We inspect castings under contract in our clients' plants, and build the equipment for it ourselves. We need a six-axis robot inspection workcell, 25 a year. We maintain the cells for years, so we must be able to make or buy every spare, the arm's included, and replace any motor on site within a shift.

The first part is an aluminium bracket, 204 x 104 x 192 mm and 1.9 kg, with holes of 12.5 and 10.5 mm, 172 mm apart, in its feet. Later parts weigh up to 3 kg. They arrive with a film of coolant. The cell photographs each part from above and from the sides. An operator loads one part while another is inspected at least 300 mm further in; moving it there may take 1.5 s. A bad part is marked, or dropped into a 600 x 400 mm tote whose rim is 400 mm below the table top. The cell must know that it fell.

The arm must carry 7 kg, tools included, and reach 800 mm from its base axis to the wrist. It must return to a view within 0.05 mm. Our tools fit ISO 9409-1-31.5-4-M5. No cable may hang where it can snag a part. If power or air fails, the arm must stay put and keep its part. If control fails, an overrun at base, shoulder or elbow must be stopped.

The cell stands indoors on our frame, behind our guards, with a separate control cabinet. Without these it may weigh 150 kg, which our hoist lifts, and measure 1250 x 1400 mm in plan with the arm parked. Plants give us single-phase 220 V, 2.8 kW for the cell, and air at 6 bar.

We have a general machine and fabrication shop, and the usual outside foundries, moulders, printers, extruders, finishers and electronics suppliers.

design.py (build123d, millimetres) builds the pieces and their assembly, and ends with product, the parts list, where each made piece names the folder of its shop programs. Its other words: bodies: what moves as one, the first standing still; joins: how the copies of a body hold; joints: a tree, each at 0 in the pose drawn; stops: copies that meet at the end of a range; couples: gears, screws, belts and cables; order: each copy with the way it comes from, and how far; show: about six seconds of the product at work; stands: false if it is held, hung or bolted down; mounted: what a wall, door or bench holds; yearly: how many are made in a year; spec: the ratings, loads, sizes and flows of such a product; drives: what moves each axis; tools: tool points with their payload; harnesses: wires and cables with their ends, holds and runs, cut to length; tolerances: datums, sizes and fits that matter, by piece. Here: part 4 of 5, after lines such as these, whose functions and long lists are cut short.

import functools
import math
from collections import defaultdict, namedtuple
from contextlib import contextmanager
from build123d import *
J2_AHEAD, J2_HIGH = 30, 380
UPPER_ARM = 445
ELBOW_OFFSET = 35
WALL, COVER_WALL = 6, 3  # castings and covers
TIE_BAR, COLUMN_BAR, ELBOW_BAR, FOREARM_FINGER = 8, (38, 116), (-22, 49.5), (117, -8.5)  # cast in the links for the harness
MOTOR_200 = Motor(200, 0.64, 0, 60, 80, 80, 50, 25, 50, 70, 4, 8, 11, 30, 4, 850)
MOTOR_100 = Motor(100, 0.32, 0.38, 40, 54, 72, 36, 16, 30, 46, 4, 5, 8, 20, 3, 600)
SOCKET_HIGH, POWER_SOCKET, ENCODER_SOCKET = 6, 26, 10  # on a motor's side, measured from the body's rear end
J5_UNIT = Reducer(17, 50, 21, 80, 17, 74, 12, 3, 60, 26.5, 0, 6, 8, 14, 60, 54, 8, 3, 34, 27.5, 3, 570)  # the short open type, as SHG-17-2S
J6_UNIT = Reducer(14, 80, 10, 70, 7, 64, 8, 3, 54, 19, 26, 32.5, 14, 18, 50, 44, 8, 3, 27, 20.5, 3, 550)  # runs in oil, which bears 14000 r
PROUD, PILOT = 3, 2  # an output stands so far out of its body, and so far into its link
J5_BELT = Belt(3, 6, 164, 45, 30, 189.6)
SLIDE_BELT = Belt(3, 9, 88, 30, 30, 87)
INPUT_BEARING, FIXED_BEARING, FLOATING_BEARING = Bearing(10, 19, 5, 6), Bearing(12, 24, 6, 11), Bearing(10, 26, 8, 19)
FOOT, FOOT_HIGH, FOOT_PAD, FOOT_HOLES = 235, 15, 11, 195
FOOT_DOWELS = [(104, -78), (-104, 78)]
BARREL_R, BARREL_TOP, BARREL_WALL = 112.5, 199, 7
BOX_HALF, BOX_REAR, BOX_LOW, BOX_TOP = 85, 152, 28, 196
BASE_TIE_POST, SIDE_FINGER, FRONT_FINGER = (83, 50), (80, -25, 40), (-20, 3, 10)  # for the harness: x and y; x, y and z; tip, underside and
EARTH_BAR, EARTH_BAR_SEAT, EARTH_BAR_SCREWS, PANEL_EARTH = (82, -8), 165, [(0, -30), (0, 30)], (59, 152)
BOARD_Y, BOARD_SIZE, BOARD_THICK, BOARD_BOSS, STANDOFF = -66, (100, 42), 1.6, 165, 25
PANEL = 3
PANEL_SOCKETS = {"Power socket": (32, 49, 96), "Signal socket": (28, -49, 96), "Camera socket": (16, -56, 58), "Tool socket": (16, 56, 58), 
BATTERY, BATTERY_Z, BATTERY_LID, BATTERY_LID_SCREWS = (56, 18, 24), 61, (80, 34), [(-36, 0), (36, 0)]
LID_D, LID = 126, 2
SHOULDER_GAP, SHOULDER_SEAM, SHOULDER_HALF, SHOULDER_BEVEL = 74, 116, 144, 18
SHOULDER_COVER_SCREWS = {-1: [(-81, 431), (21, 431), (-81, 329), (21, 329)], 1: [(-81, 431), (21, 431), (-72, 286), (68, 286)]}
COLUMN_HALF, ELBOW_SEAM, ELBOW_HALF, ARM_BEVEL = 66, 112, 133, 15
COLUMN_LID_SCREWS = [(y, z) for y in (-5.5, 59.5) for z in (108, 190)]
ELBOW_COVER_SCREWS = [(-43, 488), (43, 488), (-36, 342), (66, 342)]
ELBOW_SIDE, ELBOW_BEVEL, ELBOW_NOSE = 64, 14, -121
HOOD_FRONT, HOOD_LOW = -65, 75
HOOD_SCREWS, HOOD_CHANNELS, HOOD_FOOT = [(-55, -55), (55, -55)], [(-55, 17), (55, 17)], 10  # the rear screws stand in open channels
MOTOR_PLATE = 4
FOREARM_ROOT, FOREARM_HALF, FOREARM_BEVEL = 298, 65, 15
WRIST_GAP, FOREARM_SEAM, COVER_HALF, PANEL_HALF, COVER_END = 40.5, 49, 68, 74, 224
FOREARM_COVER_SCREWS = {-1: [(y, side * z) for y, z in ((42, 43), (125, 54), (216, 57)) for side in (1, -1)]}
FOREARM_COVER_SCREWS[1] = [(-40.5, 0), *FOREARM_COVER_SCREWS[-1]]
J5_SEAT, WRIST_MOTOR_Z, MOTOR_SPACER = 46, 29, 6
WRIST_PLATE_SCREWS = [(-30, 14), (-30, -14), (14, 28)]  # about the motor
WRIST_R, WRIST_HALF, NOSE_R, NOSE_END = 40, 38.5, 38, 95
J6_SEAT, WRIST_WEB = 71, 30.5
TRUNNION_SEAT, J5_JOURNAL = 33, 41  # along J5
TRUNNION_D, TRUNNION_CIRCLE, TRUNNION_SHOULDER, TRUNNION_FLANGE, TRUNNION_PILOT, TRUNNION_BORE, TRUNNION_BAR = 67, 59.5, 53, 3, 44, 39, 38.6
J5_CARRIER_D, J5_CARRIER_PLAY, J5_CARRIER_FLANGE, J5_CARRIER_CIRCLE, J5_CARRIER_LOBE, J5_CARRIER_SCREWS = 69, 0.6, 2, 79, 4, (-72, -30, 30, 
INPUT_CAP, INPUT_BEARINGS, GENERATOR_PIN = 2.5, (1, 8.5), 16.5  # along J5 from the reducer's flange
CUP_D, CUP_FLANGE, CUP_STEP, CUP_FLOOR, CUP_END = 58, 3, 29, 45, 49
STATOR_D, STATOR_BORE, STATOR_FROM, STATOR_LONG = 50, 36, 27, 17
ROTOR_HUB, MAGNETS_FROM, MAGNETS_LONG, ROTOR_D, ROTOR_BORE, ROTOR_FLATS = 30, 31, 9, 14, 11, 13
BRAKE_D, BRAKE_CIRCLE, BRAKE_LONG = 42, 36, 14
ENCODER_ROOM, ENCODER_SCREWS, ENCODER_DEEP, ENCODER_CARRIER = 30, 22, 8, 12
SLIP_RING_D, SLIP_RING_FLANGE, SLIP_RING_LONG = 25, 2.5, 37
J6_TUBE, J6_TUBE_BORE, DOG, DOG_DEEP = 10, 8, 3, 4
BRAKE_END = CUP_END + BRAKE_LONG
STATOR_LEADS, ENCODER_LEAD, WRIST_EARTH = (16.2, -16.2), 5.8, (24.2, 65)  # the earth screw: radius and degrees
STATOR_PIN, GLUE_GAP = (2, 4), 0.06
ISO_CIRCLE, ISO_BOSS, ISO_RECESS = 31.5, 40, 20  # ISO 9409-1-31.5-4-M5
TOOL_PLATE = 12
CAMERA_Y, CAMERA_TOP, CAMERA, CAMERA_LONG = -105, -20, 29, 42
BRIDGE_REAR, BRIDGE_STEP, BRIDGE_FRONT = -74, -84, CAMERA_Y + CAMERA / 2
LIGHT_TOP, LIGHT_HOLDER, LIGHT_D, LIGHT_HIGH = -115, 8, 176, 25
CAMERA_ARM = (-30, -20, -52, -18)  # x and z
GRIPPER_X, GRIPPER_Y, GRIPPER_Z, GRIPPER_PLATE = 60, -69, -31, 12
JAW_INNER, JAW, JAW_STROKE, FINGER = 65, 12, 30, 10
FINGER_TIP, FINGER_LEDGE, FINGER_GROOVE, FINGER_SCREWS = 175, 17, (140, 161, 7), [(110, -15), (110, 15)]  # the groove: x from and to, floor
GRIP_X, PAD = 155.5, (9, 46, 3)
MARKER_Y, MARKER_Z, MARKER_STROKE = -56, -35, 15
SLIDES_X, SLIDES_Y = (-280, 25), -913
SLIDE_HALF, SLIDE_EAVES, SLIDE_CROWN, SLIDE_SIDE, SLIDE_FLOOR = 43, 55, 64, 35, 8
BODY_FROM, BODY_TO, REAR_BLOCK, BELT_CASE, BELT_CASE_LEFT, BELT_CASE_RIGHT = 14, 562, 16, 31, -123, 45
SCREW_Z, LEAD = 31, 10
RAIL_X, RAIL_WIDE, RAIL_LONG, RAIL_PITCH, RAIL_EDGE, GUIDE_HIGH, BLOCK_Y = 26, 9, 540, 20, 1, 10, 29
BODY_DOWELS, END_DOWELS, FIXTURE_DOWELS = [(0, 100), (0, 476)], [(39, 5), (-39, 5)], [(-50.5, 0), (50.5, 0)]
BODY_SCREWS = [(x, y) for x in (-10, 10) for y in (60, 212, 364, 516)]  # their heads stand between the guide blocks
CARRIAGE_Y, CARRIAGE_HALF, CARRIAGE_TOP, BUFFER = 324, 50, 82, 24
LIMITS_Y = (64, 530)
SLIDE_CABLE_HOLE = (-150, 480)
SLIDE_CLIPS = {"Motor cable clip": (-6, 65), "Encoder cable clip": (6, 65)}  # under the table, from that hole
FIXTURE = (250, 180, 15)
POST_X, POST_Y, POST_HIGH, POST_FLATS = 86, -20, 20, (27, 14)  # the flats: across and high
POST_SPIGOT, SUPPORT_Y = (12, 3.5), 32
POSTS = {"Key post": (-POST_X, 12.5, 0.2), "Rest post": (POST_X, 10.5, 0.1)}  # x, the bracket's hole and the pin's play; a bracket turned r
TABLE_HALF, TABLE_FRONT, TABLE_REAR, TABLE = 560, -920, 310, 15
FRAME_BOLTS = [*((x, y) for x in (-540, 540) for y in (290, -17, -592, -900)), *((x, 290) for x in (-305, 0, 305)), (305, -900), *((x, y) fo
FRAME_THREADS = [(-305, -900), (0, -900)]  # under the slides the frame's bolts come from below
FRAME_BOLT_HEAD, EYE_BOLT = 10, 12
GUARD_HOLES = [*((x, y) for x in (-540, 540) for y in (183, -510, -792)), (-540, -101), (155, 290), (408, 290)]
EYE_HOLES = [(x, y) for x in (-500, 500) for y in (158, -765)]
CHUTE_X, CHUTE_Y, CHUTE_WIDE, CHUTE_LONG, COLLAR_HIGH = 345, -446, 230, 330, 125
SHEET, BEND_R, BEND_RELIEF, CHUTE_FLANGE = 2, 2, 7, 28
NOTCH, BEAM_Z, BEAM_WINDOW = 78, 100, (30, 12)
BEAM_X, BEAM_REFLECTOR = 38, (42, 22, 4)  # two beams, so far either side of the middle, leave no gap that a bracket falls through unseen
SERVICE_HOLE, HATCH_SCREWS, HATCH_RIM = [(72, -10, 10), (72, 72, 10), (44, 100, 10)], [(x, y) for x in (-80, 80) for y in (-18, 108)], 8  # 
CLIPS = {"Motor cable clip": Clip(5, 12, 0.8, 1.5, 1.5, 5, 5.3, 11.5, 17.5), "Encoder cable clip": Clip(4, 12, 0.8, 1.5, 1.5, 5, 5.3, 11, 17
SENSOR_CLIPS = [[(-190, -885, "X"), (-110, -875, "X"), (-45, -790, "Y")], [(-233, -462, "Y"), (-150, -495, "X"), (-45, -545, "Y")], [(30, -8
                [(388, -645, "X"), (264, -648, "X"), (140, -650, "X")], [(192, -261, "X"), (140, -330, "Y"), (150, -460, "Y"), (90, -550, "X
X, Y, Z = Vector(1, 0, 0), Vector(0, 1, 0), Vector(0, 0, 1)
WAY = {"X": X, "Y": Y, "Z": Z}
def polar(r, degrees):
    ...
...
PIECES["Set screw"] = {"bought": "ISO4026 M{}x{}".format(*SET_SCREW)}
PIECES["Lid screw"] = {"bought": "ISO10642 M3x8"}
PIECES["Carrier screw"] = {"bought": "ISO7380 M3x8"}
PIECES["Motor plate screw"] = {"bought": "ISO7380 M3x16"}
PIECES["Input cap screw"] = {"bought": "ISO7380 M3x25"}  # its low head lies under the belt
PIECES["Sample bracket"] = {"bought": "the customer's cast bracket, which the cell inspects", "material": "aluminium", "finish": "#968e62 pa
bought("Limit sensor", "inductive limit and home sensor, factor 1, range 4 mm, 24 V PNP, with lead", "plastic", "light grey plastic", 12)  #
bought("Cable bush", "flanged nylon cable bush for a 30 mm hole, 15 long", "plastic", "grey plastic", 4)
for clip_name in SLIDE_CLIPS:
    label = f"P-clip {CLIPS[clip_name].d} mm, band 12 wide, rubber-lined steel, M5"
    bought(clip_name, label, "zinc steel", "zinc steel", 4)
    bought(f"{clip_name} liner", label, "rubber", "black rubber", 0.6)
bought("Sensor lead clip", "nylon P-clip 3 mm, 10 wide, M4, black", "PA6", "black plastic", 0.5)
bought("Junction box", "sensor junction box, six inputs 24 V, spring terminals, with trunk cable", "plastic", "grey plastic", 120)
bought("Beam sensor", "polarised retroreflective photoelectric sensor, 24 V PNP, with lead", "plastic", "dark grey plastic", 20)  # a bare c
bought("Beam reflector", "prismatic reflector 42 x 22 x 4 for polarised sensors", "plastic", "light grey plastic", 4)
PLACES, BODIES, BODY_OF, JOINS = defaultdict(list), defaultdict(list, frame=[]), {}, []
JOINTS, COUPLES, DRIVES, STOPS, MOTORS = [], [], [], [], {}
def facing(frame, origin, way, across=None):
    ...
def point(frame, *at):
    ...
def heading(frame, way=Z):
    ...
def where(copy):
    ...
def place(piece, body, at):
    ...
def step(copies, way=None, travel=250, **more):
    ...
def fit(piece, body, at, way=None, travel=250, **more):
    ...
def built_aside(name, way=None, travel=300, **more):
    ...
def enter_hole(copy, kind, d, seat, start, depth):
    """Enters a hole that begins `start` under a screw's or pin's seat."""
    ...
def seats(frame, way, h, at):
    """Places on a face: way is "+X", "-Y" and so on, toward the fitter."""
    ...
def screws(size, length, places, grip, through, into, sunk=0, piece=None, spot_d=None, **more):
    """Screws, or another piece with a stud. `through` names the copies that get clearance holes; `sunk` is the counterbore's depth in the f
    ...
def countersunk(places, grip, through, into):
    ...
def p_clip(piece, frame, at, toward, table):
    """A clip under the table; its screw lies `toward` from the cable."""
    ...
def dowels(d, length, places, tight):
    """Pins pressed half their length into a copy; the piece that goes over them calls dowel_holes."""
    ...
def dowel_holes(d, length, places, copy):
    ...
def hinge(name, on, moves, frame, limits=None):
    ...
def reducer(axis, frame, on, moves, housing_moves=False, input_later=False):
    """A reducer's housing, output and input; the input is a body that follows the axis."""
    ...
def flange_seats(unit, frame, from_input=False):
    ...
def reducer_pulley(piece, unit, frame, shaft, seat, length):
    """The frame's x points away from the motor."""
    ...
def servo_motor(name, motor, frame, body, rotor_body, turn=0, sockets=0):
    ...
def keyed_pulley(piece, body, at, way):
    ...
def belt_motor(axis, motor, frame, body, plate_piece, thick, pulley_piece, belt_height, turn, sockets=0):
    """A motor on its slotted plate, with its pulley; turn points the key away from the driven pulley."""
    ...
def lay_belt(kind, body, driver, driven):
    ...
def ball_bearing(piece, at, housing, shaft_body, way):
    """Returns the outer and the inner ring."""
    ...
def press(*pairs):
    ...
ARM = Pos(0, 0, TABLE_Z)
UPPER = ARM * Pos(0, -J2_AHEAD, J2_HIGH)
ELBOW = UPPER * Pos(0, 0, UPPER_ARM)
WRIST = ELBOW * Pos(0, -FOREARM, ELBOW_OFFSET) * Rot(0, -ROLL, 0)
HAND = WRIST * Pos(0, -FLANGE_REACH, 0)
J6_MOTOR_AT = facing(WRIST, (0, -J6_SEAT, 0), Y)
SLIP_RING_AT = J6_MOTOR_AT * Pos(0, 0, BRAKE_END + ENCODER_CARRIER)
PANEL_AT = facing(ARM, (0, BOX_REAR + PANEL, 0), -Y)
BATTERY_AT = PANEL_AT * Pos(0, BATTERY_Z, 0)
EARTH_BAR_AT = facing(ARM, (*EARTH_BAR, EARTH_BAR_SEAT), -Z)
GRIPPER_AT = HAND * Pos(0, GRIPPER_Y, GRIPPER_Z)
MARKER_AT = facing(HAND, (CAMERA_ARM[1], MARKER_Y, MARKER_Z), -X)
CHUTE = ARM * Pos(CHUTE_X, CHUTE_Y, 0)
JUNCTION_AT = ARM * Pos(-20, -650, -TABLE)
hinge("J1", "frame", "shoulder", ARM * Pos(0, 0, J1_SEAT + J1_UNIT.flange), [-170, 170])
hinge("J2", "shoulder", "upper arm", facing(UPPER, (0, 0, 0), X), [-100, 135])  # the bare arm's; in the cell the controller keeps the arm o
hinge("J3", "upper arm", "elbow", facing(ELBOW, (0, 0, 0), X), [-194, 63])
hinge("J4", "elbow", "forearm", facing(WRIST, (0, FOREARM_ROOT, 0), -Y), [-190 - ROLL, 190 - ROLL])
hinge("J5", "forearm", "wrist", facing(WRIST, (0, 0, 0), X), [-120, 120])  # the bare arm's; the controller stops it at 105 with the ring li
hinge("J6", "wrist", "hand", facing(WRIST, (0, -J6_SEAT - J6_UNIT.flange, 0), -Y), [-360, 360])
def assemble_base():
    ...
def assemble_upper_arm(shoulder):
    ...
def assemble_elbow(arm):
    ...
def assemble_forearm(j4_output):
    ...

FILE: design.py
def assemble_j5(forearm):
    right, left = heading(WRIST, X), heading(WRIST, -X)
    wrist = fit("Wrist", "wrist", WRIST, -Y)
    lean = math.degrees(math.asin(WRIST_MOTOR_Z / J5_BELT.centres))
    drive = facing(WRIST, (-J5_SEAT - J5_UNIT.flange, 0, 0), X, -Y) * Rot(0, 0, lean)
    with built_aside("J5 drive", left):  # the cap, its sealed bearings and the wrist's web shut the grease in
        housing, output, generator = reducer("J5", drive, "forearm", "wrist", input_later=True)
        with built_aside("J5 input", left):
            cap = fit("J5 input cap", "forearm", drive)
            first, second = (drive * Pos(0, 0, h) for h in INPUT_BEARINGS)
            rings = [ball_bearing("Input bearing", first, "forearm", "J5 input", left)]
            shaft = fit("J5 input shaft", "J5 input", drive, left)  # a tube through the empty second seat backs the inner ring
            rings.append(ball_bearing("Input bearing", second, "forearm", "J5 input", right))  # a flat sleeve presses both its rings; shaft and cap stand on a stepped anvil
            step([generator], right)
            pin = fit("Generator pin", "J5 input", facing(drive, (-J5_UNIT.shaft / 2, 0, GENERATOR_PIN), X), heading(drive, X))
        driven = reducer_pulley("Wrist pulley", J5_UNIT, drive, shaft, 3, 8)
    press((pin, shaft), (pin, generator), *((outer, cap) for outer, _ in rings), *((inner, shaft) for _, inner in rings))
    screws(3, 25, flange_seats(J5_UNIT, drive * Pos(0, 0, -INPUT_CAP), from_input=True), INPUT_CAP + J5_UNIT.flange, [cap], forearm, piece="Input cap screw")
    circle = bolt_circle(J5_UNIT.out_circle, J5_UNIT.out_count)
    open_holes("Wrist", 6.5, "+X", TRUNNION_SEAT, WALL + 1, circle)  # screw and driver pass the far wall
    screws(3, 12, seats(WRIST, "+X", -WRIST_WEB, circle), WRIST_HALF - PILOT - WRIST_WEB, [wrist], output, sunk=3)
    motor_at = facing(WRIST, (-FOREARM_SEAM - MOTOR_SPACER, WRIST_MOTOR_Y, WRIST_MOTOR_Z), -X)
    step([place("Motor plate spacer", "forearm", at) for at in seats(motor_at, "+Z", -MOTOR_SPACER, WRIST_PLATE_SCREWS)], left)
    with built_aside("J5 motor", left):
        mount, driver = belt_motor("J5", MOTOR_100, motor_at, "forearm", "Wrist motor plate", MOTOR_PLATE, "Small pulley", WRIST_BELT_X - FOREARM_SEAM - MOTOR_SPACER, -lean, 180)
    screws(3, 16, seats(motor_at, "+Z", MOTOR_PLATE, WRIST_PLATE_SCREWS), MOTOR_PLATE + MOTOR_SPACER, [], forearm, piece="Motor plate screw")
    lay_belt("J5", "forearm", driver, driven)
    return wrist


def assemble_j6(forearm, wrist):
    right, drive, face = heading(WRIST, X), facing(WRIST, (0, -J6_SEAT, 0), -Y), facing(HAND, (0, 0, 0), -Y)
    carrier_at = J6_MOTOR_AT * Pos(0, 0, BRAKE_END)
    with built_aside("J6 drive", -Y):
        housing, output, hub = reducer("J6", drive, "wrist", "hand")
        with built_aside("J6 rotor", Y):
            shaft = fit("J6 rotor shaft", "J6 input", J6_MOTOR_AT)
            magnets = fit("J6 rotor", "J6 input", J6_MOTOR_AT * Pos(0, 0, MAGNETS_FROM), Y)
        screws(3, 8, seats(J6_MOTOR_AT, "+Z", J6_UNIT.tail + 3.5, bolt_circle(J6_UNIT.in_circle, 6)), 3.5, [shaft], hub, sunk=4)
        with built_aside("J6 stator", Y):
            cup = fit("J6 drive cup", "wrist", J6_MOTOR_AT)
            key_at = facing(J6_MOTOR_AT, (-J6_UNIT.body / 2, 0, STATOR_FROM + 4), -X)
            enter_hole(cup, "clear", STATOR_PIN[0], key_at, 0, STATOR_PIN[1])
            key = fit("Stator pin", "wrist", key_at * Pos(0, 0, -STATOR_PIN[1]), heading(key_at))  # keys the stator, with its leads under their hole
            stator = fit("J6 stator", "wrist", J6_MOTOR_AT * Pos(0, 0, STATOR_FROM), -Y)  # bonded with epoxy that is cured hot, so that the cup grips it at every running temperature
            screws(3, 4, seats(J6_MOTOR_AT, "+Z", CUP_END, [polar(*WRIST_EARTH)]), 0, [], cup, piece="Wrist earth screw")
        brake = [place(piece, body, J6_MOTOR_AT * Pos(0, 0, CUP_END)) for piece, body in (("J6 brake", "wrist"), ("J6 brake disc", "J6 input"))]
        step(brake, Y)
        code = fit("J6 code ring", "J6 input", carrier_at * Pos(0, 0, 0.5), Y)
        with built_aside("J6 encoder", Y):
            carrier = fit("Encoder carrier", "wrist", carrier_at)
            head = fit("J6 encoder", "wrist", carrier_at * Pos(0, 0, ENCODER_DEEP / 2), -Y)
            screws(2, 5, seats(carrier_at, "+Z", ENCODER_CARRIER - 2.1, bolt_circle(ENCODER_SCREWS, 2, 60)), ENCODER_CARRIER - ENCODER_DEEP - 2.1, [carrier], head, sunk=2.1)
        screws(3, 25, seats(carrier_at, "+Z", 7, bolt_circle(BRAKE_CIRCLE, 3, 30)), BRAKE_LONG + 7, [carrier], cup, sunk=ENCODER_CARRIER - 7, spot_d=6.5)
        pin = seats(face, "-Z", -FLANGE_THICK, [(0, -ISO_CIRCLE / 2)])
        with built_aside("Flange", -Y):
            flange = fit("Tool flange", "hand", face)
            dowels(3, 10, pin, flange)  # pressed on the bench, so that no force goes through the reducer's bearing
            tube = fit("J6 cable tube", "hand", facing(HAND, (0, 6, 0), Y), Y)
        dowel_holes(3, 10, pin, output)
        countersunk(seats(face, "+Z", FLANGE_COLLAR - FLANGE_THICK, FLANGE_SCREWS), FLANGE_COLLAR, flange, output)
        step([place("Slip ring", "wrist", SLIP_RING_AT), place("Slip ring rotor", "hand", SLIP_RING_AT)], Y)
        screws(3, 8, seats(SLIP_RING_AT, "+Z", SLIP_RING_FLANGE, bolt_circle(BRAKE_CIRCLE, 3, 90)), SLIP_RING_FLANGE, [], carrier)
    JOINS.extend([a, b, "glue"] for a, b in ((stator, cup), (magnets, shaft), (code, shaft), (tube, flange)))
    open_holes("J6 drive cup", 4, "+Z", CUP_END, CUP_END - STATOR_FROM - STATOR_LONG, [STATOR_LEADS])
    open_holes("Encoder carrier", 4, "+X", BRAKE_D / 2, (BRAKE_D - ENCODER_ROOM) / 2 + 0.5, [(0, ENCODER_LEAD)])
    cap = fit("Nose cap", "wrist", facing(WRIST, (0, 0, 0), -Y), -Y)
    screws(3, 30, seats(drive, "+Z", 19, bolt_circle(J6_UNIT.circle, J6_UNIT.count, 22.5)), 19 + CUP_FLANGE, [cap], wrist, sunk=5)
    open_holes("J6 drive cup", THREAD[3].clear, "+Z", CUP_FLANGE, CUP_FLANGE, bolt_circle(J6_UNIT.circle, J6_UNIT.count, 22.5))

    axle = facing(WRIST, (0, 0, 0), X)
    with built_aside("J5 trunnion", right):
        trunnion = fit("J5 trunnion", "wrist", axle)
        bar = fit("Trunnion bar", "wrist", WRIST * Pos(TRUNNION_BAR, 0, -25), heading(WRIST))
    for way, side in (("+Y", 1), ("-Y", -1)):
        open_holes("J5 trunnion", 4, way, side * TRUNNION_SHOULDER / 2, (TRUNNION_SHOULDER - TRUNNION_BORE) / 2 + 1, [(0, TRUNNION_BAR)])
    screws(3, 8, seats(axle, "+Z", TRUNNION_SEAT + TRUNNION_FLANGE, bolt_circle(TRUNNION_CIRCLE, 8, 22.5)), TRUNNION_FLANGE, [trunnion], wrist)
    outer, inner = ball_bearing("J5 bearing", axle * Pos(0, 0, J5_JOURNAL), "forearm", "wrist", right)
    press((key, cup), (bar, trunnion), (inner, trunnion))
    sleeve = fit("J5 bearing carrier", "forearm", axle, right)  # it slides over the outer ring, finds its place in line with the reducer, and is tightened there
    screws(3, 8, seats(axle, "+Z", J5_CARRIER_FACE, J5_CARRIER_HOLES), J5_CARRIER_FLANGE, [sleeve], forearm, piece="Carrier screw")
    JOINS.append([outer, sleeve, "glue"])  # slow retaining compound, as on J2 and J3
    fit("Flange bush", "hand", face, -Y)
    return flange


def assemble_tool_head(flange):
    right, left, up, down = (heading(HAND, way) for way in (X, -X, Z, -Z))
    arm_x, plate_x = (CAMERA_ARM[0] + CAMERA_ARM[1]) / 2, GRIPPER_X - GRIPPER_PLATE / 2
    arm_screws = [(arm_x, CAMERA_ARM[2] + 5), (arm_x, CAMERA_ARM[3] - 5)]
    bridge_y = (BRIDGE_STEP + BRIDGE_REAR) / 2
    with built_aside("Tool frame", -Y):
        adapter = fit("Tool plate", "hand", HAND)
        dowels(5, 12, seats(HAND, "+Y", 0, [(0, ISO_CIRCLE / 2)]), adapter)  # it comes off with the head
        side = fit("Gripper plate", "hand", HAND, -Y)
        screws(5, 16, seats(HAND, "+Y", -5.5, [(plate_x, GRIPPER_Z + z) for z in (-25, 0, 25)]), TOOL_PLATE - 5.5, [adapter], side, sunk=5.5)
        arm = fit("Camera arm", "hand", HAND, -Y)
        screws(4, 16, seats(HAND, "+Y", -4.5, arm_screws), TOOL_PLATE - 4.5, [adapter], arm, sunk=4.5)
        valves = fit("Valve block", "hand", HAND, -Y)
        screws(4, 16, seats(HAND, "+Y", -4.5, [(VALVES[0] + 8, -84), (VALVES[1] - 8, -84)]), TOOL_PLATE - 4.5, [adapter], valves, sunk=4.5)
    screws(5, 12, seats(HAND, "-Y", -6, bolt_circle(ISO_CIRCLE, 4, 45)), 6, [adapter], flange, sunk=6)
    cylinder, rod = place("Marker cylinder", "hand", MARKER_AT), place("Marker rod", "marker", MARKER_AT)
    step([cylinder, rod], path=[[21 * v for v in right], [0, -200, 0]])
    screws(3, 12, seats(MARKER_AT, "+Z", 6.5, bolt_circle(19, 2)), 6.5, [arm], cylinder, sunk=3.5)
    fit("Ink stamp", "marker", MARKER_AT, left)
    camera_at, light_at = HAND * Pos(0, CAMERA_Y, CAMERA_TOP), HAND * Pos(0, CAMERA_Y, LIGHT_TOP)
    with built_aside("Vision unit", -Y):
        bridge = fit("Camera bridge", "hand", HAND)
        with built_aside("Camera with lens", -Y):  # the lens's focus lock doesn't turn past the bridge
            camera = fit("Camera", "hand", camera_at)
            fit("Lens", "hand", camera_at * Pos(0, 0, -CAMERA_LONG), down)
        screws(3, 16, seats(HAND, "+Y", BRIDGE_REAR - 4.5, [(x, CAMERA_TOP - 18 + z) for x, z in grid(20, 22)]), 12, [bridge], camera, sunk=4.5)
        holder = fit("Light holder", "hand", light_at, down)
        screws(4, 16, seats(light_at, "-Z", -LIGHT_HOLDER, [(x, bridge_y - CAMERA_Y) for x in (-12, 12)]), LIGHT_HOLDER, [holder], bridge)
        light = fit("Ring light", "hand", light_at * Pos(0, 0, -LIGHT_HOLDER), down)
        screws(3, 12, seats(light_at, "+Z", -1, bolt_circle(149, 4, 45)), LIGHT_HOLDER - 1, [holder], light, sunk=4)
    screws(4, 20, seats(HAND, "-Y", BRIDGE_FRONT + 4.5, arm_screws), 12, [bridge], arm, sunk=4.5)
    screws(4, 16, seats(HAND, "+X", GRIPPER_X - 4.5, [(bridge_y, z) for _, z in arm_screws]), GRIPPER_PLATE - 4.5, [side], bridge, sunk=4.5)
    with built_aside("Gripper", right):
        body = place("Gripper body", "hand", GRIPPER_AT)
        jaws = [place("Gripper jaw", name, GRIPPER_AT * Rot(turn, 0, 0)) for name, turn in (("front jaw", 0), ("rear jaw", 180))]
        pinion = place("Gripper pinion", "pinion", facing(GRIPPER_AT, (PINION_X, 0, 0), X))
        step([body, *jaws, pinion])
        for jaw in jaws:
            at = where(jaw) * Pos(0, -JAW_INNER - JAW, 0)
            finger = fit("Finger", BODY_OF[jaw], at, heading(at, -Y))
            screws(5, 12, seats(at, "-Y", -4.5, FINGER_SCREWS), 4.5, [finger], jaw, sunk=FINGER - 4.5)
            JOINS.append([fit("Finger pad", BODY_OF[jaw], facing(at, (GRIP_X, FINGER_GROOVE[2], 0), Y), heading(at, Y), 40), finger, "glue"])
    screws(5, 16, seats(HAND, "-X", GRIPPER_X - 6.5, [(-42, -8), (-92, -8), (-42, -58), (-64, -58)]), 6.5, [side], body, sunk=5.5)
    screws(4, 6, seats(HAND, "-Y", -TOOL_PLATE, [(0, -11)]), 0, [], adapter, piece="Tie post")
    JOINTS.extend([
        {"name": "grip", "type": "slide", "on": "hand", "moves": "front jaw", "at": point(GRIPPER_AT, GRIPPER_X + 25, 0, 0), "axis": [0, 1, 0], "range": [0, JAW_STROKE]},
        {"name": "rear jaw", "type": "slide", "on": "hand", "moves": "rear jaw", "at": point(GRIPPER_AT, GRIPPER_X + 25, 0, 0), "axis": [0, -1, 0], "range": [0, JAW_STROKE]},
        {"name": "mark", "type": "slide", "on": "hand", "moves": "marker", "at": point(MARKER_AT, 0, 0, 0), "axis": left, "range": [0, MARKER_STROKE]}])
    hinge("pinion", "hand", "pinion", where(pinion))
    COUPLES.extend([{"follows": "pinion", "drive": "grip", "ratio": math.degrees(1 / PINION_R), "between": [pinion, jaws[0]], "unit": True},
                    {"follows": "rear jaw", "drive": "pinion", "ratio": math.radians(PINION_R), "between": [jaws[1], pinion], "unit": True}])
    DRIVES.extend([{"joint": "grip", "by": [body, jaws[0]], "rated": 147, "peak": 147, "speed": 100},  # both pistons, closing at 6 bar
                   {"joint": "mark", "by": [cylinder, rod], "rated": 40, "peak": 50, "speed": 100}])

def assemble_slide(name, frame, table):
    spindle_body, rotor_body = f"{name} screw", f"{name} rotor"
    carriage_at = frame * Pos(0, CARRIAGE_Y, 0)
    spindle_at = facing(frame, (0, FIXED_SEAT, SCREW_Z), Y)
    motor_at = facing(frame, (-SLIDE_BELT.centres, SLIDE_MOTOR_FACE, SCREW_Z), Y, -X)
    end_screws = [(-18, 4.5), (18, 4.5), (-40.25, 24), (40.25, 24)]
    cover_screws = [(-38.5, 51.7), (38.5, 51.7)]
    buffer_spots = [(-29, 40), (29, 40)]
    JOINS.append([fit("Cable bush", "frame", frame * Pos(*SLIDE_CABLE_HOLE), Z), table, "glue"])
    dowels(5, 12, seats(frame, "+Z", 0, BODY_DOWELS), table)
    body = fit("Slide body", "frame", frame, Z)
    screws(5, 16, seats(frame, "+Z", 5, BODY_SCREWS), 5, [body], table, sunk=SLIDE_FLOOR + RAIL_EDGE - 5)
    front_pins, rear_pins = seats(frame, "-Y", BODY_FROM, END_DOWELS), seats(frame, "+Y", BODY_TO, END_DOWELS)
    for pins in (front_pins, rear_pins):
        dowels(3, 10, pins, body)
    for y in LIMITS_Y:
        sensor = fit("Limit sensor", "frame", frame * Pos(0, y, 0), X, 60)
        screws(3, 8, seats(frame, "+X", SLIDE_HALF + 3, [(y - 12, 18.5), (y + 12, 18.5)]), 3, [sensor], body, sunk=4, travel=60)
    guides = []
    for x in (-RAIL_X, RAIL_X):
        rail_at = frame * Pos(x, (BODY_FROM + BODY_TO) / 2, SLIDE_FLOOR)
        blocks = [place("Guide block", name, carriage_at * Pos(x, y, SLIDE_FLOOR)) for y in (-BLOCK_Y, BLOCK_Y)]
        step([place("Guide rail", "frame", rail_at), *blocks], Z)
        covered = [at for at in RAIL_HOLES[::2] if abs(point(carriage_at.inverse() * rail_at, *at, 0)[1]) < CARRIAGE_HALF]
        screws(3, 8, seats(rail_at, "+Z", 3, [at for at in RAIL_HOLES[::2] if at not in covered]), 3, [], body)
        screws(3, 8, seats(rail_at, "+Z", 3, covered), 3, [], body, aside={guide: [0, side * CARRIAGE_HALF, 0] for guide, side in zip(blocks, (-1, 1))})
        guides += blocks
    with built_aside(f"{name} carriage", Z):
        carriage = fit("Carriage", name, carriage_at)
        nut_at = facing(carriage_at, (0, CARRIAGE_HALF, SCREW_Z), Y)
        spindle, nut = place("Ball screw", spindle_body, spindle_at), place("Ball nut", name, nut_at)
        step([spindle, nut], Y, 600)
        screws(4, 16, seats(nut_at, "+Z", 10, NUT_SCREWS), 10, [], carriage)
        outer, inner = ball_bearing("Floating bearing", facing(frame, (0, BODY_FROM - 1 - FLOATING_BEARING.wide, SCREW_Z), Y), "frame", spindle_body, -Y)
        press((inner, spindle))  # home against the screw's shoulder; the outer ring slides in the cap's H7 seat as the screw warms
    for guide in guides:
        screws(3, 25, seats(where(guide), "+Z", GUIDE_HIGH + 22, grid(15, 16)), 22, [carriage], guide, sunk=7)
    with built_aside(f"{name} front end", -Y):
        cap = fit("Front cap", "frame", frame)
        dowel_holes(3, 10, front_pins[:1], cap)
        front = screws(4, 6, seats(frame, "+Y", BODY_FROM, buffer_spots), 0, [], cap, piece="Slide buffer")
    screws(3, 16, seats(frame, "-Y", 4, end_screws[:2]), BODY_FROM - 4, [cap], body, sunk=4)
    with built_aside(f"{name} drive end", path=[[0, 45, 0], [0, 0, 250]]):
        rear = fit("Bearing block", "frame", frame)
        dowel_holes(3, 10, rear_pins[:1], rear)
        for k in range(2):
            outer, inner = ball_bearing("Fixed bearing", spindle_at * Pos(0, 0, k * FIXED_BEARING.wide), "frame", spindle_body, Y)
        retainer_at = spindle_at * Pos(0, 0, 2 * FIXED_BEARING.wide)
        retainer = fit("Bearing retainer", "frame", retainer_at, Y)
        screws(3, 8, seats(retainer_at, "+Z", 2, bolt_circle(33, 4, 45)), 2 + CLAMPED, [retainer], rear)
        back = screws(4, 6, seats(frame, "-Y", BODY_TO, buffer_spots), 0, [], rear, piece="Slide buffer")
        case, rotor = servo_motor(name, MOTOR_200, motor_at, "frame", rotor_body)
        step([case, rotor], -Y)
        reach, web = MOTOR_200.circle / math.sqrt(8), REAR_FACE - SLIDE_MOTOR_FACE
        for y in (-reach, reach):
            bar = fit("Nut bar", "frame", motor_at * Pos(0, y, web), Y)
            screws(4, 20, seats(motor_at, "-Z", -MOTOR_200.flange, [(-reach, y), (reach, y)]), MOTOR_200.flange + web, [], bar)
    screws(3, 20, seats(frame, "+Y", REAR_FACE - 4, end_screws), REAR_BLOCK - 4, [rear], body, sunk=4)
    fit("Spindle nut", spindle_body, retainer_at, Y)
    cover = fit("Slide cover", "frame", frame, Z)
    screws(3, 16, seats(frame, "-Y", 4, cover_screws), BODY_FROM - 4, [cap], cover, sunk=4)
    screws(3, 16, seats(frame, "+Y", REAR_FACE - 6, cover_screws), REAR_BLOCK - 6, [rear], cover, sunk=6)
    belt_y = REAR_FACE + 20.5
    fit("Parallel key", spindle_body, spindle_at * Pos(key_top(10, KEY), 0, SPINDLE_KEY), X, 100)
    driven = keyed_pulley("Spindle pulley", spindle_body, facing(frame, (0, belt_y, SCREW_Z), -Y), Y)
    driver = keyed_pulley("Slide motor pulley", rotor_body, facing(frame, (-SLIDE_BELT.centres, belt_y, SCREW_Z), -Y, -X), Y)
    JOINTS.append({"name": name, "type": "slide", "on": "frame", "moves": name, "at": point(carriage_at, 0, 0, SCREW_Z), "axis": [0, 1, 0],
                   "range": [BODY_FROM + BUFFER + CARRIAGE_HALF - CARRIAGE_Y, BODY_TO - BUFFER - CARRIAGE_HALF - CARRIAGE_Y]})
    STOPS.extend({"joint": name, "at": end, "between": [carriage, buffers[0]]} for end, buffers in zip(JOINTS[-1]["range"], (front, back)))
    hinge(spindle_body, "frame", spindle_body, spindle_at)
    hinge(rotor_body, "frame", rotor_body, motor_at)
    COUPLES.append({"follows": spindle_body, "drive": name, "ratio": -360 / LEAD, "between": [spindle, nut], "unit": True})
    lay_belt("Slide", "frame", driver, driven)
    DRIVES.append({"joint": name, "by": [case, rotor], "rated": 341, "peak": 900, "speed": 450})
    guard = fit("Belt case", "frame", frame, Y)
    screws(3, 25, seats(frame, "+Y", REAR_FACE + 20, BELT_CASE_SCREWS), 20, [guard], rear, sunk=BELT_CASE - 20)
    for (piece, at), toward in zip(SLIDE_CLIPS.items(), (-X, X)):
        p_clip(piece, frame * Pos(*SLIDE_CABLE_HOLE), at, toward, table)
    fixture_at = carriage_at * Pos(0, 0, CARRIAGE_TOP)
    pins = seats(fixture_at, "+Z", 0, FIXTURE_DOWELS)
    dowels(5, 12, pins, carriage)
    with built_aside(f"{name} fixture", Z):
        fixture = fit("Fixture plate", name, fixture_at)
        dowel_holes(5, 12, pins[:1], fixture)
        posts = [fit(piece, name, fixture_at * Pos(x, POST_Y, FIXTURE[2]), Z) for piece, (x, _, _) in POSTS.items()]
        for post in posts:
            screws(6, 20, seats(where(post), "-Z", -8, [(0, 0)]), 8 - POST_SPIGOT[1], [fixture], post, sunk=FIXTURE[2] - 8)
        posts += screws(8, 10, seats(fixture_at, "+Z", FIXTURE[2], [(0, SUPPORT_Y)]), 0, [], fixture, piece="Support pin")  # the third rest, 38 behind the bracket's centre of mass
        screws(5, 8, seats(fixture_at, "+Z", FIXTURE[2], [(0, -62)]), 0, [], fixture, piece="Rest button")
    screws(5, 20, seats(fixture_at, "+Z", 9, grid(101, 60)), 9, [fixture], carriage, sunk=FIXTURE[2] - 9)
    sample = fit("Sample bracket", name, fixture_at * Pos(0, POST_Y, FIXTURE[2] + POST_HIGH), Z)
    JOINS.extend([sample, post, "rests"] for post in posts)


BEAM_ENDS = [CHUTE * Rot(0, 0, turn) * Pos(BEAM_X, -CHUTE_LONG / 2, BEAM_Z) for turn in (0, 180)]


def assemble_chute(table):
    row = CHUTE_WIDE / 2 + CHUTE_FLANGE / 2
    below = CHUTE * Pos(0, 0, -TABLE) * Rot(180, 0, 0)
    for name, frame, pieces, spots in (("Collar", CHUTE, ("Collar half", "Notched collar half"), (-124, 0, 124)), ("Duct", below, ("Duct half", "Duct half"), (-100, -20, 60, 140))):
        with built_aside(name, heading(frame)):
            halves = [fit(pieces[0], "frame", frame), fit(pieces[1], "frame", frame * Rot(0, 0, 180), -X)]
            JOINS.append([*halves, "weld"])
            brackets = [fit("Beam bracket", "frame", at, heading(at, -Y)) for at in BEAM_ENDS if name == "Collar"]
            JOINS.extend([bracket, half, "weld"] for bracket, half in zip(brackets, halves))
            for bracket, half, at in zip(brackets, halves, BEAM_ENDS):
                sensor = fit("Beam sensor", "frame", at, heading(at, -Y))
                screws(3, 8, seats(at, "+Z", 5.5 + SHEET, [(-10, -15), (10, -15)]), SHEET, [bracket], sensor)
                JOINS.append([fit("Beam reflector", "frame", at * Pos(-2 * BEAM_X, 0, 0), heading(at, -Y)), half, "glue"])  # for the sensor at the other end
        for half in halves:
            screws(5, 12, seats(where(half), "+Z", SHEET, [(row, y) for y in spots]), SHEET, [half], table, travel=350)
    box = fit("Junction box", "frame", JUNCTION_AT, -Z)
    screws(4, 20, seats(JUNCTION_AT, "-Z", -13, [(-35, 0), (35, 0)]), 13, [box], table, sunk=12)
    for x, y, along in (clip for clips in SENSOR_CLIPS for clip in clips):
        p_clip("Sensor lead clip", ARM, (x, y), Z.cross(WAY[along]), table)


def close_arm(base, shoulder, shoulder_cheek, arm, elbow_cheek, elbow, forearm):
    with built_aside("Connector panel", Y):
        panel = fit("Connector plate", "frame", PANEL_AT)
        for seat in seats(BATTERY_AT, "+Z", PANEL, BATTERY_LID_SCREWS):
            enter_hole(panel, "clear", 4.2, seat, 0, PANEL)
            press((fit("Clinch nut", "frame", seat, -Y), panel))
        for piece, (thread, x, z) in PANEL_SOCKETS.items():
            at = facing(ARM, (x, BOX_REAR + PANEL, z), Y)
            fit(piece, "frame", at, -Y)
            fit(f"Socket nut M{thread}", "frame", at, Y)
        earth_at = PANEL_AT * Pos(*PANEL_EARTH, 0)
        open_holes("Connector plate", THREAD[4].clear, "+Z", PANEL, PANEL, [PANEL_EARTH])
        fit("Screw M4x12", "frame", earth_at * Rot(180, 0, 0), Y)
        fit("Earth nut", "frame", earth_at * Pos(0, 0, PANEL), -Y)
    screws(4, 10, seats(ARM, "+Y", BOX_REAR + PANEL, [(x, z) for x in (-78.5, 78.5) for z in (36, 112, 188)]), PANEL, [panel], base)
    with built_aside("Battery on its lid", Y):
        lid = fit("Battery lid", "frame", BATTERY_AT * Pos(0, 0, -LID))
        battery = fit("Encoder battery", "frame", BATTERY_AT, -Y)
        screws(3, 8, seats(BATTERY_AT, "-Z", -LID, [(-20, 0), (20, 0)]), LID, [lid], battery)
    for seat in seats(BATTERY_AT, "-Z", -LID, BATTERY_LID_SCREWS):
        enter_hole(lid, "clear", THREAD[3].clear, seat, 0, LID)
        fit("Screw M3x8", "frame", seat, Y)
    for side, hand, way in ((-1, "Left", "-X"), (1, "Right", "+X")):
        cover = fit(f"{hand} shoulder cover", "shoulder", ARM, X * side)
        screws(3, 10, seats(ARM, way, side * (SHOULDER_SEAM + 4), SHOULDER_COVER_SCREWS[side]), 4, [cover], shoulder if side < 0 else shoulder_cheek, sunk=25)
        cover = fit(f"{hand} elbow cover", "upper arm", UPPER, X * side)
        screws(3, 10, seats(UPPER, way, side * (ELBOW_SEAM + 4), ELBOW_COVER_SCREWS), 4, [cover], arm if side < 0 else elbow_cheek, sunk=25)
        cover = fit(f"{hand} forearm cover", "forearm", WRIST, heading(WRIST, X * side))
        screws(3, 8, seats(WRIST, way, side * (FOREARM_SEAM + 2.5), FOREARM_COVER_SCREWS[side]), 2.5, [cover], forearm, sunk=25)
    lid = fit("Column lid", "upper arm", facing(UPPER, (-COLUMN_HALF, 0, 0), -X), -X)
    countersunk(seats(UPPER, "-X", -COLUMN_HALF - LID, COLUMN_LID_SCREWS), LID, lid, arm)
    hood = fit("Elbow hood", "elbow", ELBOW, Z)
    screws(4, 35, seats(ELBOW, "+Z", HOOD_LOW + 28, HOOD_SCREWS), 28, [hood], elbow, sunk=25)
    screws(4, 20, seats(ELBOW, "+Z", HOOD_LOW + HOOD_FOOT, HOOD_CHANNELS), HOOD_FOOT, [hood], elbow)


def open_holes(piece, d, way, h, depth, at, kind="clear"):
    """Holes that `screws` doesn't make, entered from `way`."""
    DRILLINGS[piece] += [Drilling(kind, d, tuple(point(seat, 0, 0, 0)), tuple(heading(seat, -Z)), depth) for seat in seats(Pos(), way, h, at)]


# Mastering holes, reamed 3 mm: a two-pin gauge enters an axis's pair only at its zero; J6's second hole is the flange's slot for the tool's pin
J4_MASTERING = 25  # above the J4 line, so that the gauge clears the stop lug
MASTERING = {"J1": [("Base", "-X", -BARREL_R, (0, 192)), ("Shoulder", "-X", -BARREL_R, (0, 206))], "J2": [("Shoulder", "+Y", 55, (-82, J2_HIGH)), ("Upper arm", "+Y", 82, (-42, 0))],
             "J3": [("Upper arm", "+Y", 71, (-78, UPPER_ARM)), ("Elbow", "+Y", 74, (-45, 0))], "J4": [("Elbow", "-X", -ELBOW_SIDE, (-113, ELBOW_OFFSET + J4_MASTERING)), ("Forearm root", "-X", -FOREARM_HALF, (293, J4_MASTERING))],
             "J5": [("Forearm", "-Z", -47, (45, 0)), ("Wrist", "-Z", -WRIST_R, (30, 0))], "J6": [("Wrist", "-Z", -NOSE_R, (0, -60))]}


def assemble():
    for piece, way, h, at in (hole for pair in MASTERING.values() for hole in pair):
        open_holes(piece, 3, way, h, 4.5, [at], "ream")
    open_holes("Table plate", THREAD[10].counterbore, "+Z", 0, FRAME_BOLT_HEAD, FRAME_BOLTS, "counterbore")
    open_holes("Table plate", THREAD[10].clear, "+Z", -FRAME_BOLT_HEAD, TABLE - FRAME_BOLT_HEAD, FRAME_BOLTS)
    open_holes("Table plate", 10, "-Z", -TABLE, TABLE, FRAME_THREADS, "tap")
    open_holes("Table plate", 8, "+Z", 0, TABLE, GUARD_HOLES)
    open_holes("Table plate", EYE_BOLT, "+Z", 0, TABLE, EYE_HOLES)
    open_holes("Table plate", 6, "+Z", 0, TABLE, [limit_cable_hole(x, y) for x in SLIDES_X for y in LIMITS_Y])
    open_holes("Fixture plate", 9, "+Z", FIXTURE[2], FIXTURE[2], grid(192, 124))
    open_holes("Slide body", 5, "+Z", SLIDE_FLOOR + RAIL_EDGE, SLIDE_FLOOR + RAIL_EDGE, BODY_DOWELS[:1], "ream")
    open_holes("Carriage", SCREW_WAY, "+Y", CARRIAGE_HALF, 2 * CARRIAGE_HALF, [(0, SCREW_Z)])
    open_holes("J5 input shaft", 3, "+X", J5_UNIT.bore / 2, J5_UNIT.bore, [(0, GENERATOR_PIN)])
    table = fit("Table plate", "frame", ARM)
    for name, x in zip(("left slide", "right slide"), SLIDES_X):
        assemble_slide(name, ARM * Pos(x, SLIDES_Y, 0), table)
    assemble_chute(table)
    pins = seats(ARM, "+Z", 0, FOOT_DOWELS)
    dowels(8, 20, pins, table)
    with built_aside("Arm", Z):
        base, shoulder = assemble_base()
        arm, shoulder_cheek = assemble_upper_arm(shoulder)
        elbow, elbow_cheek, j4_output = assemble_elbow(arm)
        forearm = assemble_forearm(j4_output)
        flange = assemble_j6(forearm, assemble_j5(forearm))
        assemble_tool_head(flange)
        close_arm(base, shoulder, shoulder_cheek, arm, elbow_cheek, elbow, forearm)
    dowel_holes(8, 2 * FOOT_PAD + 2, pins[:1], base)
    for side in (-1, 1):
        screws(10, 25, seats(ARM, "+Z", FOOT_PAD, [(side * FOOT_HOLES / 2, y * FOOT_HOLES / 2) for y in (-1, 1)]), FOOT_PAD, [base], table, sunk=3, spot_d=20, path=[[0, 0, 60], [side * 500, 0, 0]])
    hatch = fit("Service hatch", "frame", ARM * Pos(0, 0, -TABLE - SHEET), -Z)
    screws(4, 10, seats(where(hatch), "-Z", 0, HATCH_SCREWS), SHEET, [hatch], table)
    screws(4, 6, seats(ARM, "-Z", -TABLE, [(-100, -600)]), 0, [], table, piece="Earth stud")
    for piece, holes in DRILLINGS.items():
        if "bought" in PIECES[piece]:
            PIECES[piece]["threads"] += [{"male": False, "d": h.d, "pitch": THREAD[h.d].pitch, "from": list(h.at), "to": list(Vector(h.at) + Vector(h.way) * h.depth)} for h in holes if h.kind == "tap"]


assemble()
RATINGS = {"J1": (153, 395, 315), "J2": (178, 459, 250), "J3": (76, 178, 355), "J4": (17, 50, 450), "J5": (17, 44, 450), "J6": (10, 30, 720)}  # rated and peak N m, the lesser of motor and reducer; degrees a second
DRIVES[:0] = [{"joint": axis, "by": ["J6 stator-1", "J6 rotor-1"] if axis == "J6" else list(MOTORS[axis][2:]), "rated": rated, "peak": peak, "speed": speed, "brake": True} for axis, (rated, peak, speed) in RATINGS.items()]


# ================================================================ wiring
# The controller's cabinet, with its 16 A breaker, residual current device and fused 24 V supply, is left out, and so are the frame and its interlocked guards.
# The stop button drops the contactor of all servo amplifiers and lets the brakes close; the gripper keeps its air, and its part.
#   200 V three-phase, one amplifier an axis: J1, J2 4.2 A; J3 2.6 A; J4 to J6 0.9 A (three times that at peak), through the power socket
#   24 V brake outputs, one an axis, 0.3 to 0.4 A, and protective earth, through the power socket
#   5 V 0.5 A and one RS-485 pair an encoder, through the signal socket and the battery board; 3.6 V from the battery keeps the turn counts
#   48 V 0.07 A PoE with Ethernet for the camera, through the camera socket
#   24 V 0.8 A IO-Link for the valves and the ring light, through the tool socket; air at 6 bar through the air inlet
#   200 V 1.5 A and 5 V encoder supply for each slide, and 24 V 30 mA inputs for limit and beam sensors, through holes in the table
#   protective earth to each motor; from pin 37 to the earth bar on the base, and from there one wire each to connector plate, shoulder, upper arm, elbow and forearm, and one on from the forearm to the wrist; the table has its own
#   the data pairs of encoders and camera are screened from end to end; the screens are earthed at the battery board's standoffs and at the camera socket's shell
#   camera, valves and air cross J6 through the slip ring
# Through J1 and J4 the wires lie loose and greased, so that each twists by itself; none is over 2 mm thick, and the screened pairs and the hose, which bear least, take 1000 degrees a metre.
# J1 asks 470 of them, or 900 if its straight 190 mm took all; J4 asks 620.
ENCODER_NETS = ["+5V", "GND", "VBAT", "SCREEN", "SD{}P", "SD{}N"]
SIGNAL_NETS = ["+5V", "GND", *(f"SD{axis}{pole}" for axis in range(1, 7) for pole in "PN"), "+5V", "GND", *["SCREEN"] * 6]
MOTOR_WIRES = {750: ("AWG20", 4.2), 400: ("AWG22", 2.6), 100: ("AWG24", 0.9)}
PHASES = [("U", "red"), ("V", "white"), ("W", "black")]
DATA_PAIR = {"kind": "2x0.08 screened twisted pair robot cable", "d": 2}
CAMERA_LEAD = {"kind": "Cat6 screened slim lead", "d": 3.6, "amps": 0.07}
VALVE_RINGS = (11, 12, 13)
AIR_HOSE = {"kind": "PU hose 2x1.2", "d": 2}
LABEL = "axis number on a marker sleeve"
CONTACTS = [(0, 0), *(at for ring in (1, 2, 3) for at in bolt_circle(7 * ring, 6 * ring))]


def end_on(copy, by, frame, at, out, **more):
    return {"on": copy, "by": by, "at": point(frame, *at), "out": heading(frame, out), **more}


def panel_end(piece, pins):
    frame = where(f"{piece}-1")
    return end_on(f"{piece}-1", "solder", frame, (0, 0, -14), -Z, pins={str(k + 1): point(frame, *CONTACTS[k], -14) for k in range(pins)})


def motor_ends(name):
    motor, frame, case, _ = MOTORS[name]
    return {f"{name} {kind}": end_on(case, plug, frame, (motor.side / 2 + SOCKET_HIGH, 0, along - motor.length), X, row=heading(frame, Y), keyed=LABEL)
            for kind, plug, along in (("power", "Micro-Fit 2x3", POWER_SOCKET), ("encoder", "JST GH 6", ENCODER_SOCKET))}


def tie(copy, frame, at, along):
    return {"tie": copy, "at": point(frame, *at), "along": heading(frame, along)}


def led(frame, *points):
    return [point(frame, *at) for at in points]


def braided(*via):
    return {"via": list(via), "cover": "braid"}


def sleeved(*via):
    return {"via": list(via), "cover": "sleeve"}


def earth_ring(copy, out, **more):
    frame = where(copy)
    return {"on": copy, "by": "ring M4", "at": point(frame, 0, 0, 2), "out": list(out), "row": heading(frame), **more}


def motor_wires(n, watts, start, end, first=0):
    gauge, amps = MOTOR_WIRES[watts]
    leads = [*((f"{phase}{n}", f"{gauge} PTFE flex 600 V {colour}", amps) for phase, colour in PHASES), ("PE", f"{gauge} PTFE flex green-yellow", 0),
             (f"BRAKE{n}", "AWG26 PTFE flex yellow", 0.4), (f"BRAKE{n} return", "AWG26 PTFE flex blue", 0.4)]
    return [[net, f"{start}.{first + pin}", f"{end}.{pin}", size, load] for pin, (net, size, load) in enumerate(leads, 1)]


def valve_wires(start, start_pins, end, end_pins):
    leads = (("+24V", "brown", 0.8), ("0V", "blue", 0.8), ("CQ", "black", 0.02))
    return [[net, f"{start}.{a}", f"{end}.{b}", f"AWG26 PTFE flex {colour}", amps] for (net, colour, amps), a, b in zip(leads, start_pins, end_pins)]


def encoder_wires(start, end):
    leads = zip(ENCODER_NETS, ("red", "black", "orange"), (0.08, 0.08, 0.001))
    return [[net, f"{start}.{pin}", f"{end}.{pin}", f"AWG26 PTFE flex {colour}", amps] for pin, (net, colour, amps) in enumerate(leads, 1)]


def encoder_pair(n, start, end):
    cores = zip(ENCODER_NETS[3:], ("grey", "blue", "white"), (0, 0.02, 0.02))
    return {**DATA_PAIR, "from": start, "to": end, "cores": [[net.format(n), str(pin), str(pin), colour, amps] for pin, (net, colour, amps) in enumerate(cores, 4)]}


ETHERNET_PINS = {"X-coded": ("12", "34", "87", "56"), "T568": ("12", "36", "45", "78")}  # pairs A to D; 9 and 10 take the screens


def ethernet_pairs(start, end, order="T568"):
    return [{**DATA_PAIR, "from": start, "to": end, "cores": [[f"D{pair}P", a[0], b[0], "yellow", 0.04], [f"D{pair}N", a[1], b[1], "orange", 0.04], ["SHELL", screen, screen, "grey", 0]]}
            for pair, a, b, screen in zip("ABCD", ETHERNET_PINS[order], ETHERNET_PINS["T568"], ("9", "9", "10", "10"))]


WRIST_PLUGS = {"wrist power": ("Micro-Fit 2x3", -20, -38, 85, 60), "wrist signals": ("Micro-Fit 2x5", 20, -38, 85, 53),  # kind, x, z, and the tails on arm and wrist
               "wrist ethernet": ("push-pull 10", 0, -41, 70, 23), "wrist air": ("fitting", -32, -26, 90, 75)}


def wrist_plugs(other, out, **more):
    """The plug pairs at which the wrist parts from the arm; they lie between the forearm's hand holes."""
    return {name: {"by": plug, "at": point(WRIST, x, 136, z), "out": list(out), "row": heading(WRIST, X), "mates": f"{other}.{name}", "body": "forearm", **more} for name, (plug, x, z, _, _) in WRIST_PLUGS.items()}

def arm_harness():
    """It is threaded, tied and plugged link by link as the arm is built up; each link's `after` is the last piece fitted before."""
    shoulder, elbow, forearm = ({"after": copy} for copy in ("Earth stud-1", "Elbow plug-1", "J5 belt-1"))
    ends = {"power": panel_end("Power socket", 37), "ethernet": panel_end("Camera socket", 10), "tool": panel_end("Tool socket", 4),
            "air": end_on("Air inlet-1", "fitting", where("Air inlet-1"), (0, 0, -14), -Z),
            "earth bar": end_on("Earth bar-1", "ferrule", EARTH_BAR_AT, (0, 0, 9), Z, pins={str(k): point(EARTH_BAR_AT, *at, 9) for k, at in enumerate(EARTH_WAYS, 1)}),
            "panel earth": earth_ring("Earth nut-1", -Z), "shoulder earth": earth_ring("Earth stud-1", Y, **shoulder), "upper arm earth": earth_ring("Earth stud-2", Z, **elbow),
            "elbow earth": earth_ring("Earth stud-3", X, **elbow), "forearm earth": earth_ring("Earth stud-4", -Y, **forearm), **wrist_plugs("Wrist", -Y, fitted_in_place=True, **forearm)}
    wires = [["PE", "power.37", "earth bar.1", "AWG16 PTFE flex green-yellow"], *valve_wires("tool", "134", "wrist signals", "789"), *motor_wires(6, 100, "power", "wrist power", 30), *encoder_wires("J6 board", "wrist signals"),
             *(["PE", f"earth bar.{k}", f"{link} earth.1", "AWG18 PTFE flex green-yellow"] for k, link in enumerate(("panel", "shoulder", "upper arm", "elbow", "forearm"), 2))]
    cables = [*ethernet_pairs("ethernet", "wrist ethernet", "X-coded"), encoder_pair(6, "J6 board", "wrist signals"), {**AIR_HOSE, "from": "air", "to": "wrist air"}]
    ends.update({f"{axis} board": {"board": "Battery board-1", "ref": axis, "keyed": LABEL} for axis in UNITS})
    for n, (axis, when) in enumerate(zip(UNITS, ({}, shoulder, elbow, elbow, forearm)), 1):
        ends.update({name: {**end, **when} for name, end in motor_ends(axis).items()})
        wires += motor_wires(n, MOTORS[axis][0].watts, "power", f"{axis} power", 6 * n - 6) + encoder_wires(f"{axis} board", f"{axis} encoder")
        cables.append(encoder_pair(n, f"{axis} board", f"{axis} encoder"))
    holds = {"board": {"at": point(ARM, 0, BOARD_Y, 62), "along": [0, 0, 1]},
             "right inlet": tie("Tie post-1", ARM, (BASE_TIE_POST[0] - 9, BASE_TIE_POST[1], 113), Y), "left inlet": tie("Tie post-2", ARM, (7.5 - BASE_TIE_POST[0], BASE_TIE_POST[1], 112), Y),
             "right wall": tie("Base-1", ARM, (SIDE_FINGER[0], SIDE_FINGER[1] + 9, SIDE_FINGER[2] + 12), Z), "left wall": tie("Base-1", ARM, (-SIDE_FINGER[0], SIDE_FINGER[1] + 7.5, SIDE_FINGER[2] + 12), Z),
             "base": tie("Base-1", ARM, (0, FRONT_FINGER[0] - 10, FRONT_FINGER[2] + 6.5), Y),
             "shoulder": {**tie("Tie post-3", ARM, (100, 3.5, 272), Z), **shoulder},
             "column": {**tie("Upper arm-1", UPPER, (20, COLUMN_BAR[0] - 11, COLUMN_BAR[1] - 11), Z), **shoulder},
             "upper arm": {**tie("Tie post-4", UPPER, (95, 25, 335), Z), **elbow},
             "elbow": {**tie("Elbow-1", ELBOW, (0, ELBOW_BAR[0] + 11, ELBOW_BAR[1] - 10.5), -Y), **elbow},
             "forearm": {**tie("Forearm-1", WRIST, (0, FOREARM_FINGER[0] - 6, 0), Y), **forearm}}
    runs = [braided("power", 142, *led(ARM, (60, 100, 64)), "right inlet", 105, "right wall", 150, *led(ARM, (68, -40, 20), (30, -68, 18)), "base"),
            ["earth bar", 125, "right wall"], ["panel earth", 150, *led(ARM, (62, 135, 125), (66, 100, 158)), "right inlet"], ["tool", 150, *led(ARM, (66, 105, 44), (68, 78, 70)), "right inlet"],
            ["air", 150, *led(ARM, (-68, 115, 125), (-68, 90, 88)), "left inlet"],
            braided("ethernet", 150, *led(ARM, (-62, 105, 44), (-68, 78, 70)), "left inlet", 105, "left wall", 150, *led(ARM, (-68, -40, 20), (-30, -68, 18)), "base"),
            ["J1 power", 140, *led(ARM, (74, 55, 66), (80, 10, 85)), "right wall"], ["J1 encoder", 135, *led(ARM, (74, 55, 50), (80, 10, 78)), "right wall"],
            *([f"{axis} board", 85, "board"] for axis in UNITS),
            ["board", 70, "base"],
            ["base", 360, *led(ARM, (0, -6, 24), (0, 0, 50), (0, 0, 130), (0, 0, 215), (25, 0, 244), (70, 0, 238)), "shoulder"],
            braided("shoulder", 325, *led(ARM, (118, -15, 310), (126, -25, 365), (100, -5, 385), (70, 12, 380), (45, 19, 385), (22, 15, 430)), "column"),
            ["shoulder earth", 62, *led(ARM, (92, -8, 262), (96, -6, 250)), "shoulder"],
            ["J2 power", 80, "column"], ["J2 encoder", 120, "column"],
            braided("column", 275, *led(UPPER, (20, 26, 220), (35, 25, 265), (62, 25, 275), (88, 24, 295)), "upper arm"),
            ["upper arm earth", 65, *led(UPPER, (82, 4, 362), (90, 18, 356)), "upper arm"],
            braided("upper arm", 285, *led(ELBOW, (112, 12, -60), (112, 5, -15), (90, 22, 5), (55, 38, 10), (20, 44, 36), (0, 16, 40)), "elbow"),
            *([end, length, *led(ELBOW, first, (28, -24, 39), (16, -38, 39), (2, -28, 39)), "elbow"] for end, length, first in (("J3 power", 110, (26, -8, 60)), ("J4 power", 130, (46, -16, 74)))),
            *([end, length, *led(ELBOW, first, (32, -38, 68), (16, -48, 52), (3, -32, 40)), "elbow"] for end, length, first in (("J3 encoder", 140, (37, -14, 72)), ("J4 encoder", 145, (52, -14, 84)))),
            ["elbow earth", 85, *led(ELBOW, (-24, -10, 48), (-20, -28, 39), (-8, -34, 39)), "elbow"],
            ["elbow", 306, *led(WRIST, (0, 345, 0), (0, 290, 0), (0, 200, -12)), "forearm"],
            ["J5 power", 105, *led(WRIST, (-12, 112, 32), (-6, 93, 16)), "forearm"], ["J5 encoder", 110, *led(WRIST, (10, 112, 34), (5, 92, 17)), "forearm"],
            ["forearm earth", 100, *led(WRIST, (-46, 132, -14), (-30, 108, -6), (-14, 96, -2)), "forearm"],
            *([name, tail, *led(WRIST, (x / 2, 90, z / 2)), "forearm"] for name, (_, x, z, tail, _) in WRIST_PLUGS.items())]
    return {"name": "Arm", "after": "@Shoulder with dog", "ends": ends, "holds": holds, "runs": runs, "wires": wires, "cables": cables}


def wrist_harness():
    """The J6 drive's leads are gathered as it is built up, drawn bare through the hollow trunnion, and given their plugs; they cross J5 in a bow under the right forearm cover."""
    last = {"after": "Flange bush-1"}
    ends = {"stator": end_on("J6 stator-1", "lead", J6_MOTOR_AT, (*STATOR_LEADS, STATOR_FROM + STATOR_LONG), Z),
            "earth": {**earth_ring("Wrist earth screw-1", heading(J6_MOTOR_AT, Vector(*polar(1, WRIST_EARTH[1] - 90)))), "by": "ring M3"}, "forearm earth": earth_ring("Earth stud-5", heading(WRIST, -Z), **last),
            "brake": end_on("J6 brake-1", "lead", J6_MOTOR_AT, (BRAKE_D / 2, 0, BRAKE_END - 4), X, after="J6 brake-1"),
            "encoder": end_on("J6 encoder-1", "solder", J6_MOTOR_AT, (ENCODER_ROOM / 2, 0, BRAKE_END + ENCODER_LEAD), X, after="J6 encoder-1"),
            "rings": end_on("Slip ring-1", "lead", SLIP_RING_AT, (SLIP_RING_D / 2, 0, 6.5), X, after="Slip ring-1"),
            "air": end_on("Slip ring-1", "fitting", SLIP_RING_AT, (SLIP_RING_D / 2, 0, 13), X, after="Slip ring-1"), **wrist_plugs("Arm", Y, fitted_in_place=True, **last)}
    wires = motor_wires(6, 100, "wrist power", "stator")[:4] + motor_wires(6, 100, "wrist power", "brake")[4:] + valve_wires("wrist signals", "789", "rings", VALVE_RINGS)
    wires += [*encoder_wires("wrist signals", "encoder"), ["PE", "forearm earth.1", "earth.1", "AWG18 PTFE flex green-yellow"]]
    cables = [*ethernet_pairs("wrist ethernet", "rings"), encoder_pair(6, "wrist signals", "encoder"), {**AIR_HOSE, "from": "wrist air", "to": "air"}]
    holds = {"trunnion": {**tie("Trunnion bar-1", WRIST, (TRUNNION_BAR + 2.6, -5.5, -2), Vector(*polar(1, 25), -0.17).normalized()), **last},
             "cover": {**tie("Short tie post-1", WRIST, (58, 170, 0), Y), **last},
             "plugs": {"at": point(WRIST, 6, 192, -40), "along": heading(WRIST, Vector(*polar(1, 70)))}}
    runs = [*([end, length, "trunnion"] for end, length in (("brake", 23), ("rings", 36), ("air", 41))), sleeved("encoder", 27, "trunnion"), sleeved("stator", 45, *led(WRIST, (18, -15, 16), (28, -9, 8)), "trunnion"),
            ["earth", 32, "trunnion"], ["forearm earth", 30, "cover"],
            sleeved("trunnion", 205, *led(WRIST, (58, 30, 8), (60, 85, 32), (58, 135, 10)), "cover"), braided("cover", 105, *led(WRIST, (54, 198, -22), (28, 208, -38)), "plugs"),
            *(["plugs", plug[-1], name] for name, plug in WRIST_PLUGS.items())]
    return {"name": "Wrist", "after": "Wrist earth screw-1", "ends": ends, "holds": holds, "runs": runs, "wires": wires, "cables": cables}


def tool_harness():
    """The slip ring's rotor leads; they turn with the cable tube, the flange and the tool head, and stay on the arm when the head comes off.
    The RJ45 is a field plug with screwless contacts, which is opened and fitted again, uncut, when the J6 drive is overhauled."""
    ends = {"rings": end_on("Slip ring rotor-1", "lead", SLIP_RING_AT, (0, 0, -2 * DOG_DEEP), -Z),
            "camera": end_on("Camera-1", "RJ45", HAND, (0, CAMERA_Y, CAMERA_TOP + 2), Z, row=heading(HAND, X), exit=heading(HAND, Y), fitted_in_place=True),
            "valves": end_on("Valve block-1", "JST GH 3", HAND, (22, -24, VALVES[4]), Z, row=heading(HAND, X), fitted_in_place=True),
            "valve air": end_on("Valve block-1", "fitting", HAND, (36, -28, VALVES[4]), Z)}
    runs = [["rings", 130, *led(HAND, (0, 0, 0)), "hand"], ["hand", 70, "camera"], braided("hand", 100, *led(HAND, (12, -52, -8), (22, -40, -30)), "valves"),
            ["hand", 125, *led(HAND, (16, -58, -4), (36, -46, -22), (36, -30, -50)), "valve air"]]
    return {"name": "Tool", "after": "Tie post-5", "ends": ends, "holds": {"hand": tie("Tie post-5", HAND, (0, -32, -3.5), Y)}, "runs": runs,
            "wires": valve_wires("rings", VALVE_RINGS, "valves", "123"), "cables": [{**CAMERA_LEAD, "from": "rings", "to": "camera"}, {**AIR_HOSE, "from": "rings", "to": "valve air"}]}


def lead(name, after, start, end, length, points=(), **content):
    return {"name": name, "after": after, "ends": {"a": start, "b": end}, "runs": [["a", length, *points, "b"]], **content}


def cable(kind, d, *cores):
    return [{"kind": kind, "d": d, "from": "a", "to": "b", "cores": [[net, str(pin), str(pin), colour, amps] for pin, net, colour, amps in cores]}]


def clipped(copy):
    frame = where(copy)
    return {"by": copy, "at": point(frame, 0, 0, clip_height(CLIPS[copy.rpartition("-")[0].removesuffix(" liner")])), "along": heading(frame, Y)}


def dropped(name, clip, start, cables):
    """Through the table's bush, and from the clip that grips it there on to the cabinet."""
    hold, tail = clipped(clip), 40
    through = point(ARM, hold["at"][0], SLIDES_Y + SLIDE_CABLE_HOLE[1] - 5, -TABLE / 2)
    onward = {"by": "open", "at": list(Vector(*hold["at"]) + tail * Y), "out": [0, -1, 0]}
    return lead(name, clip, start, onward, 0, holds={"clip": hold}, runs=[["a", 148, through, "clip", tail, "b"]], cables=cables)
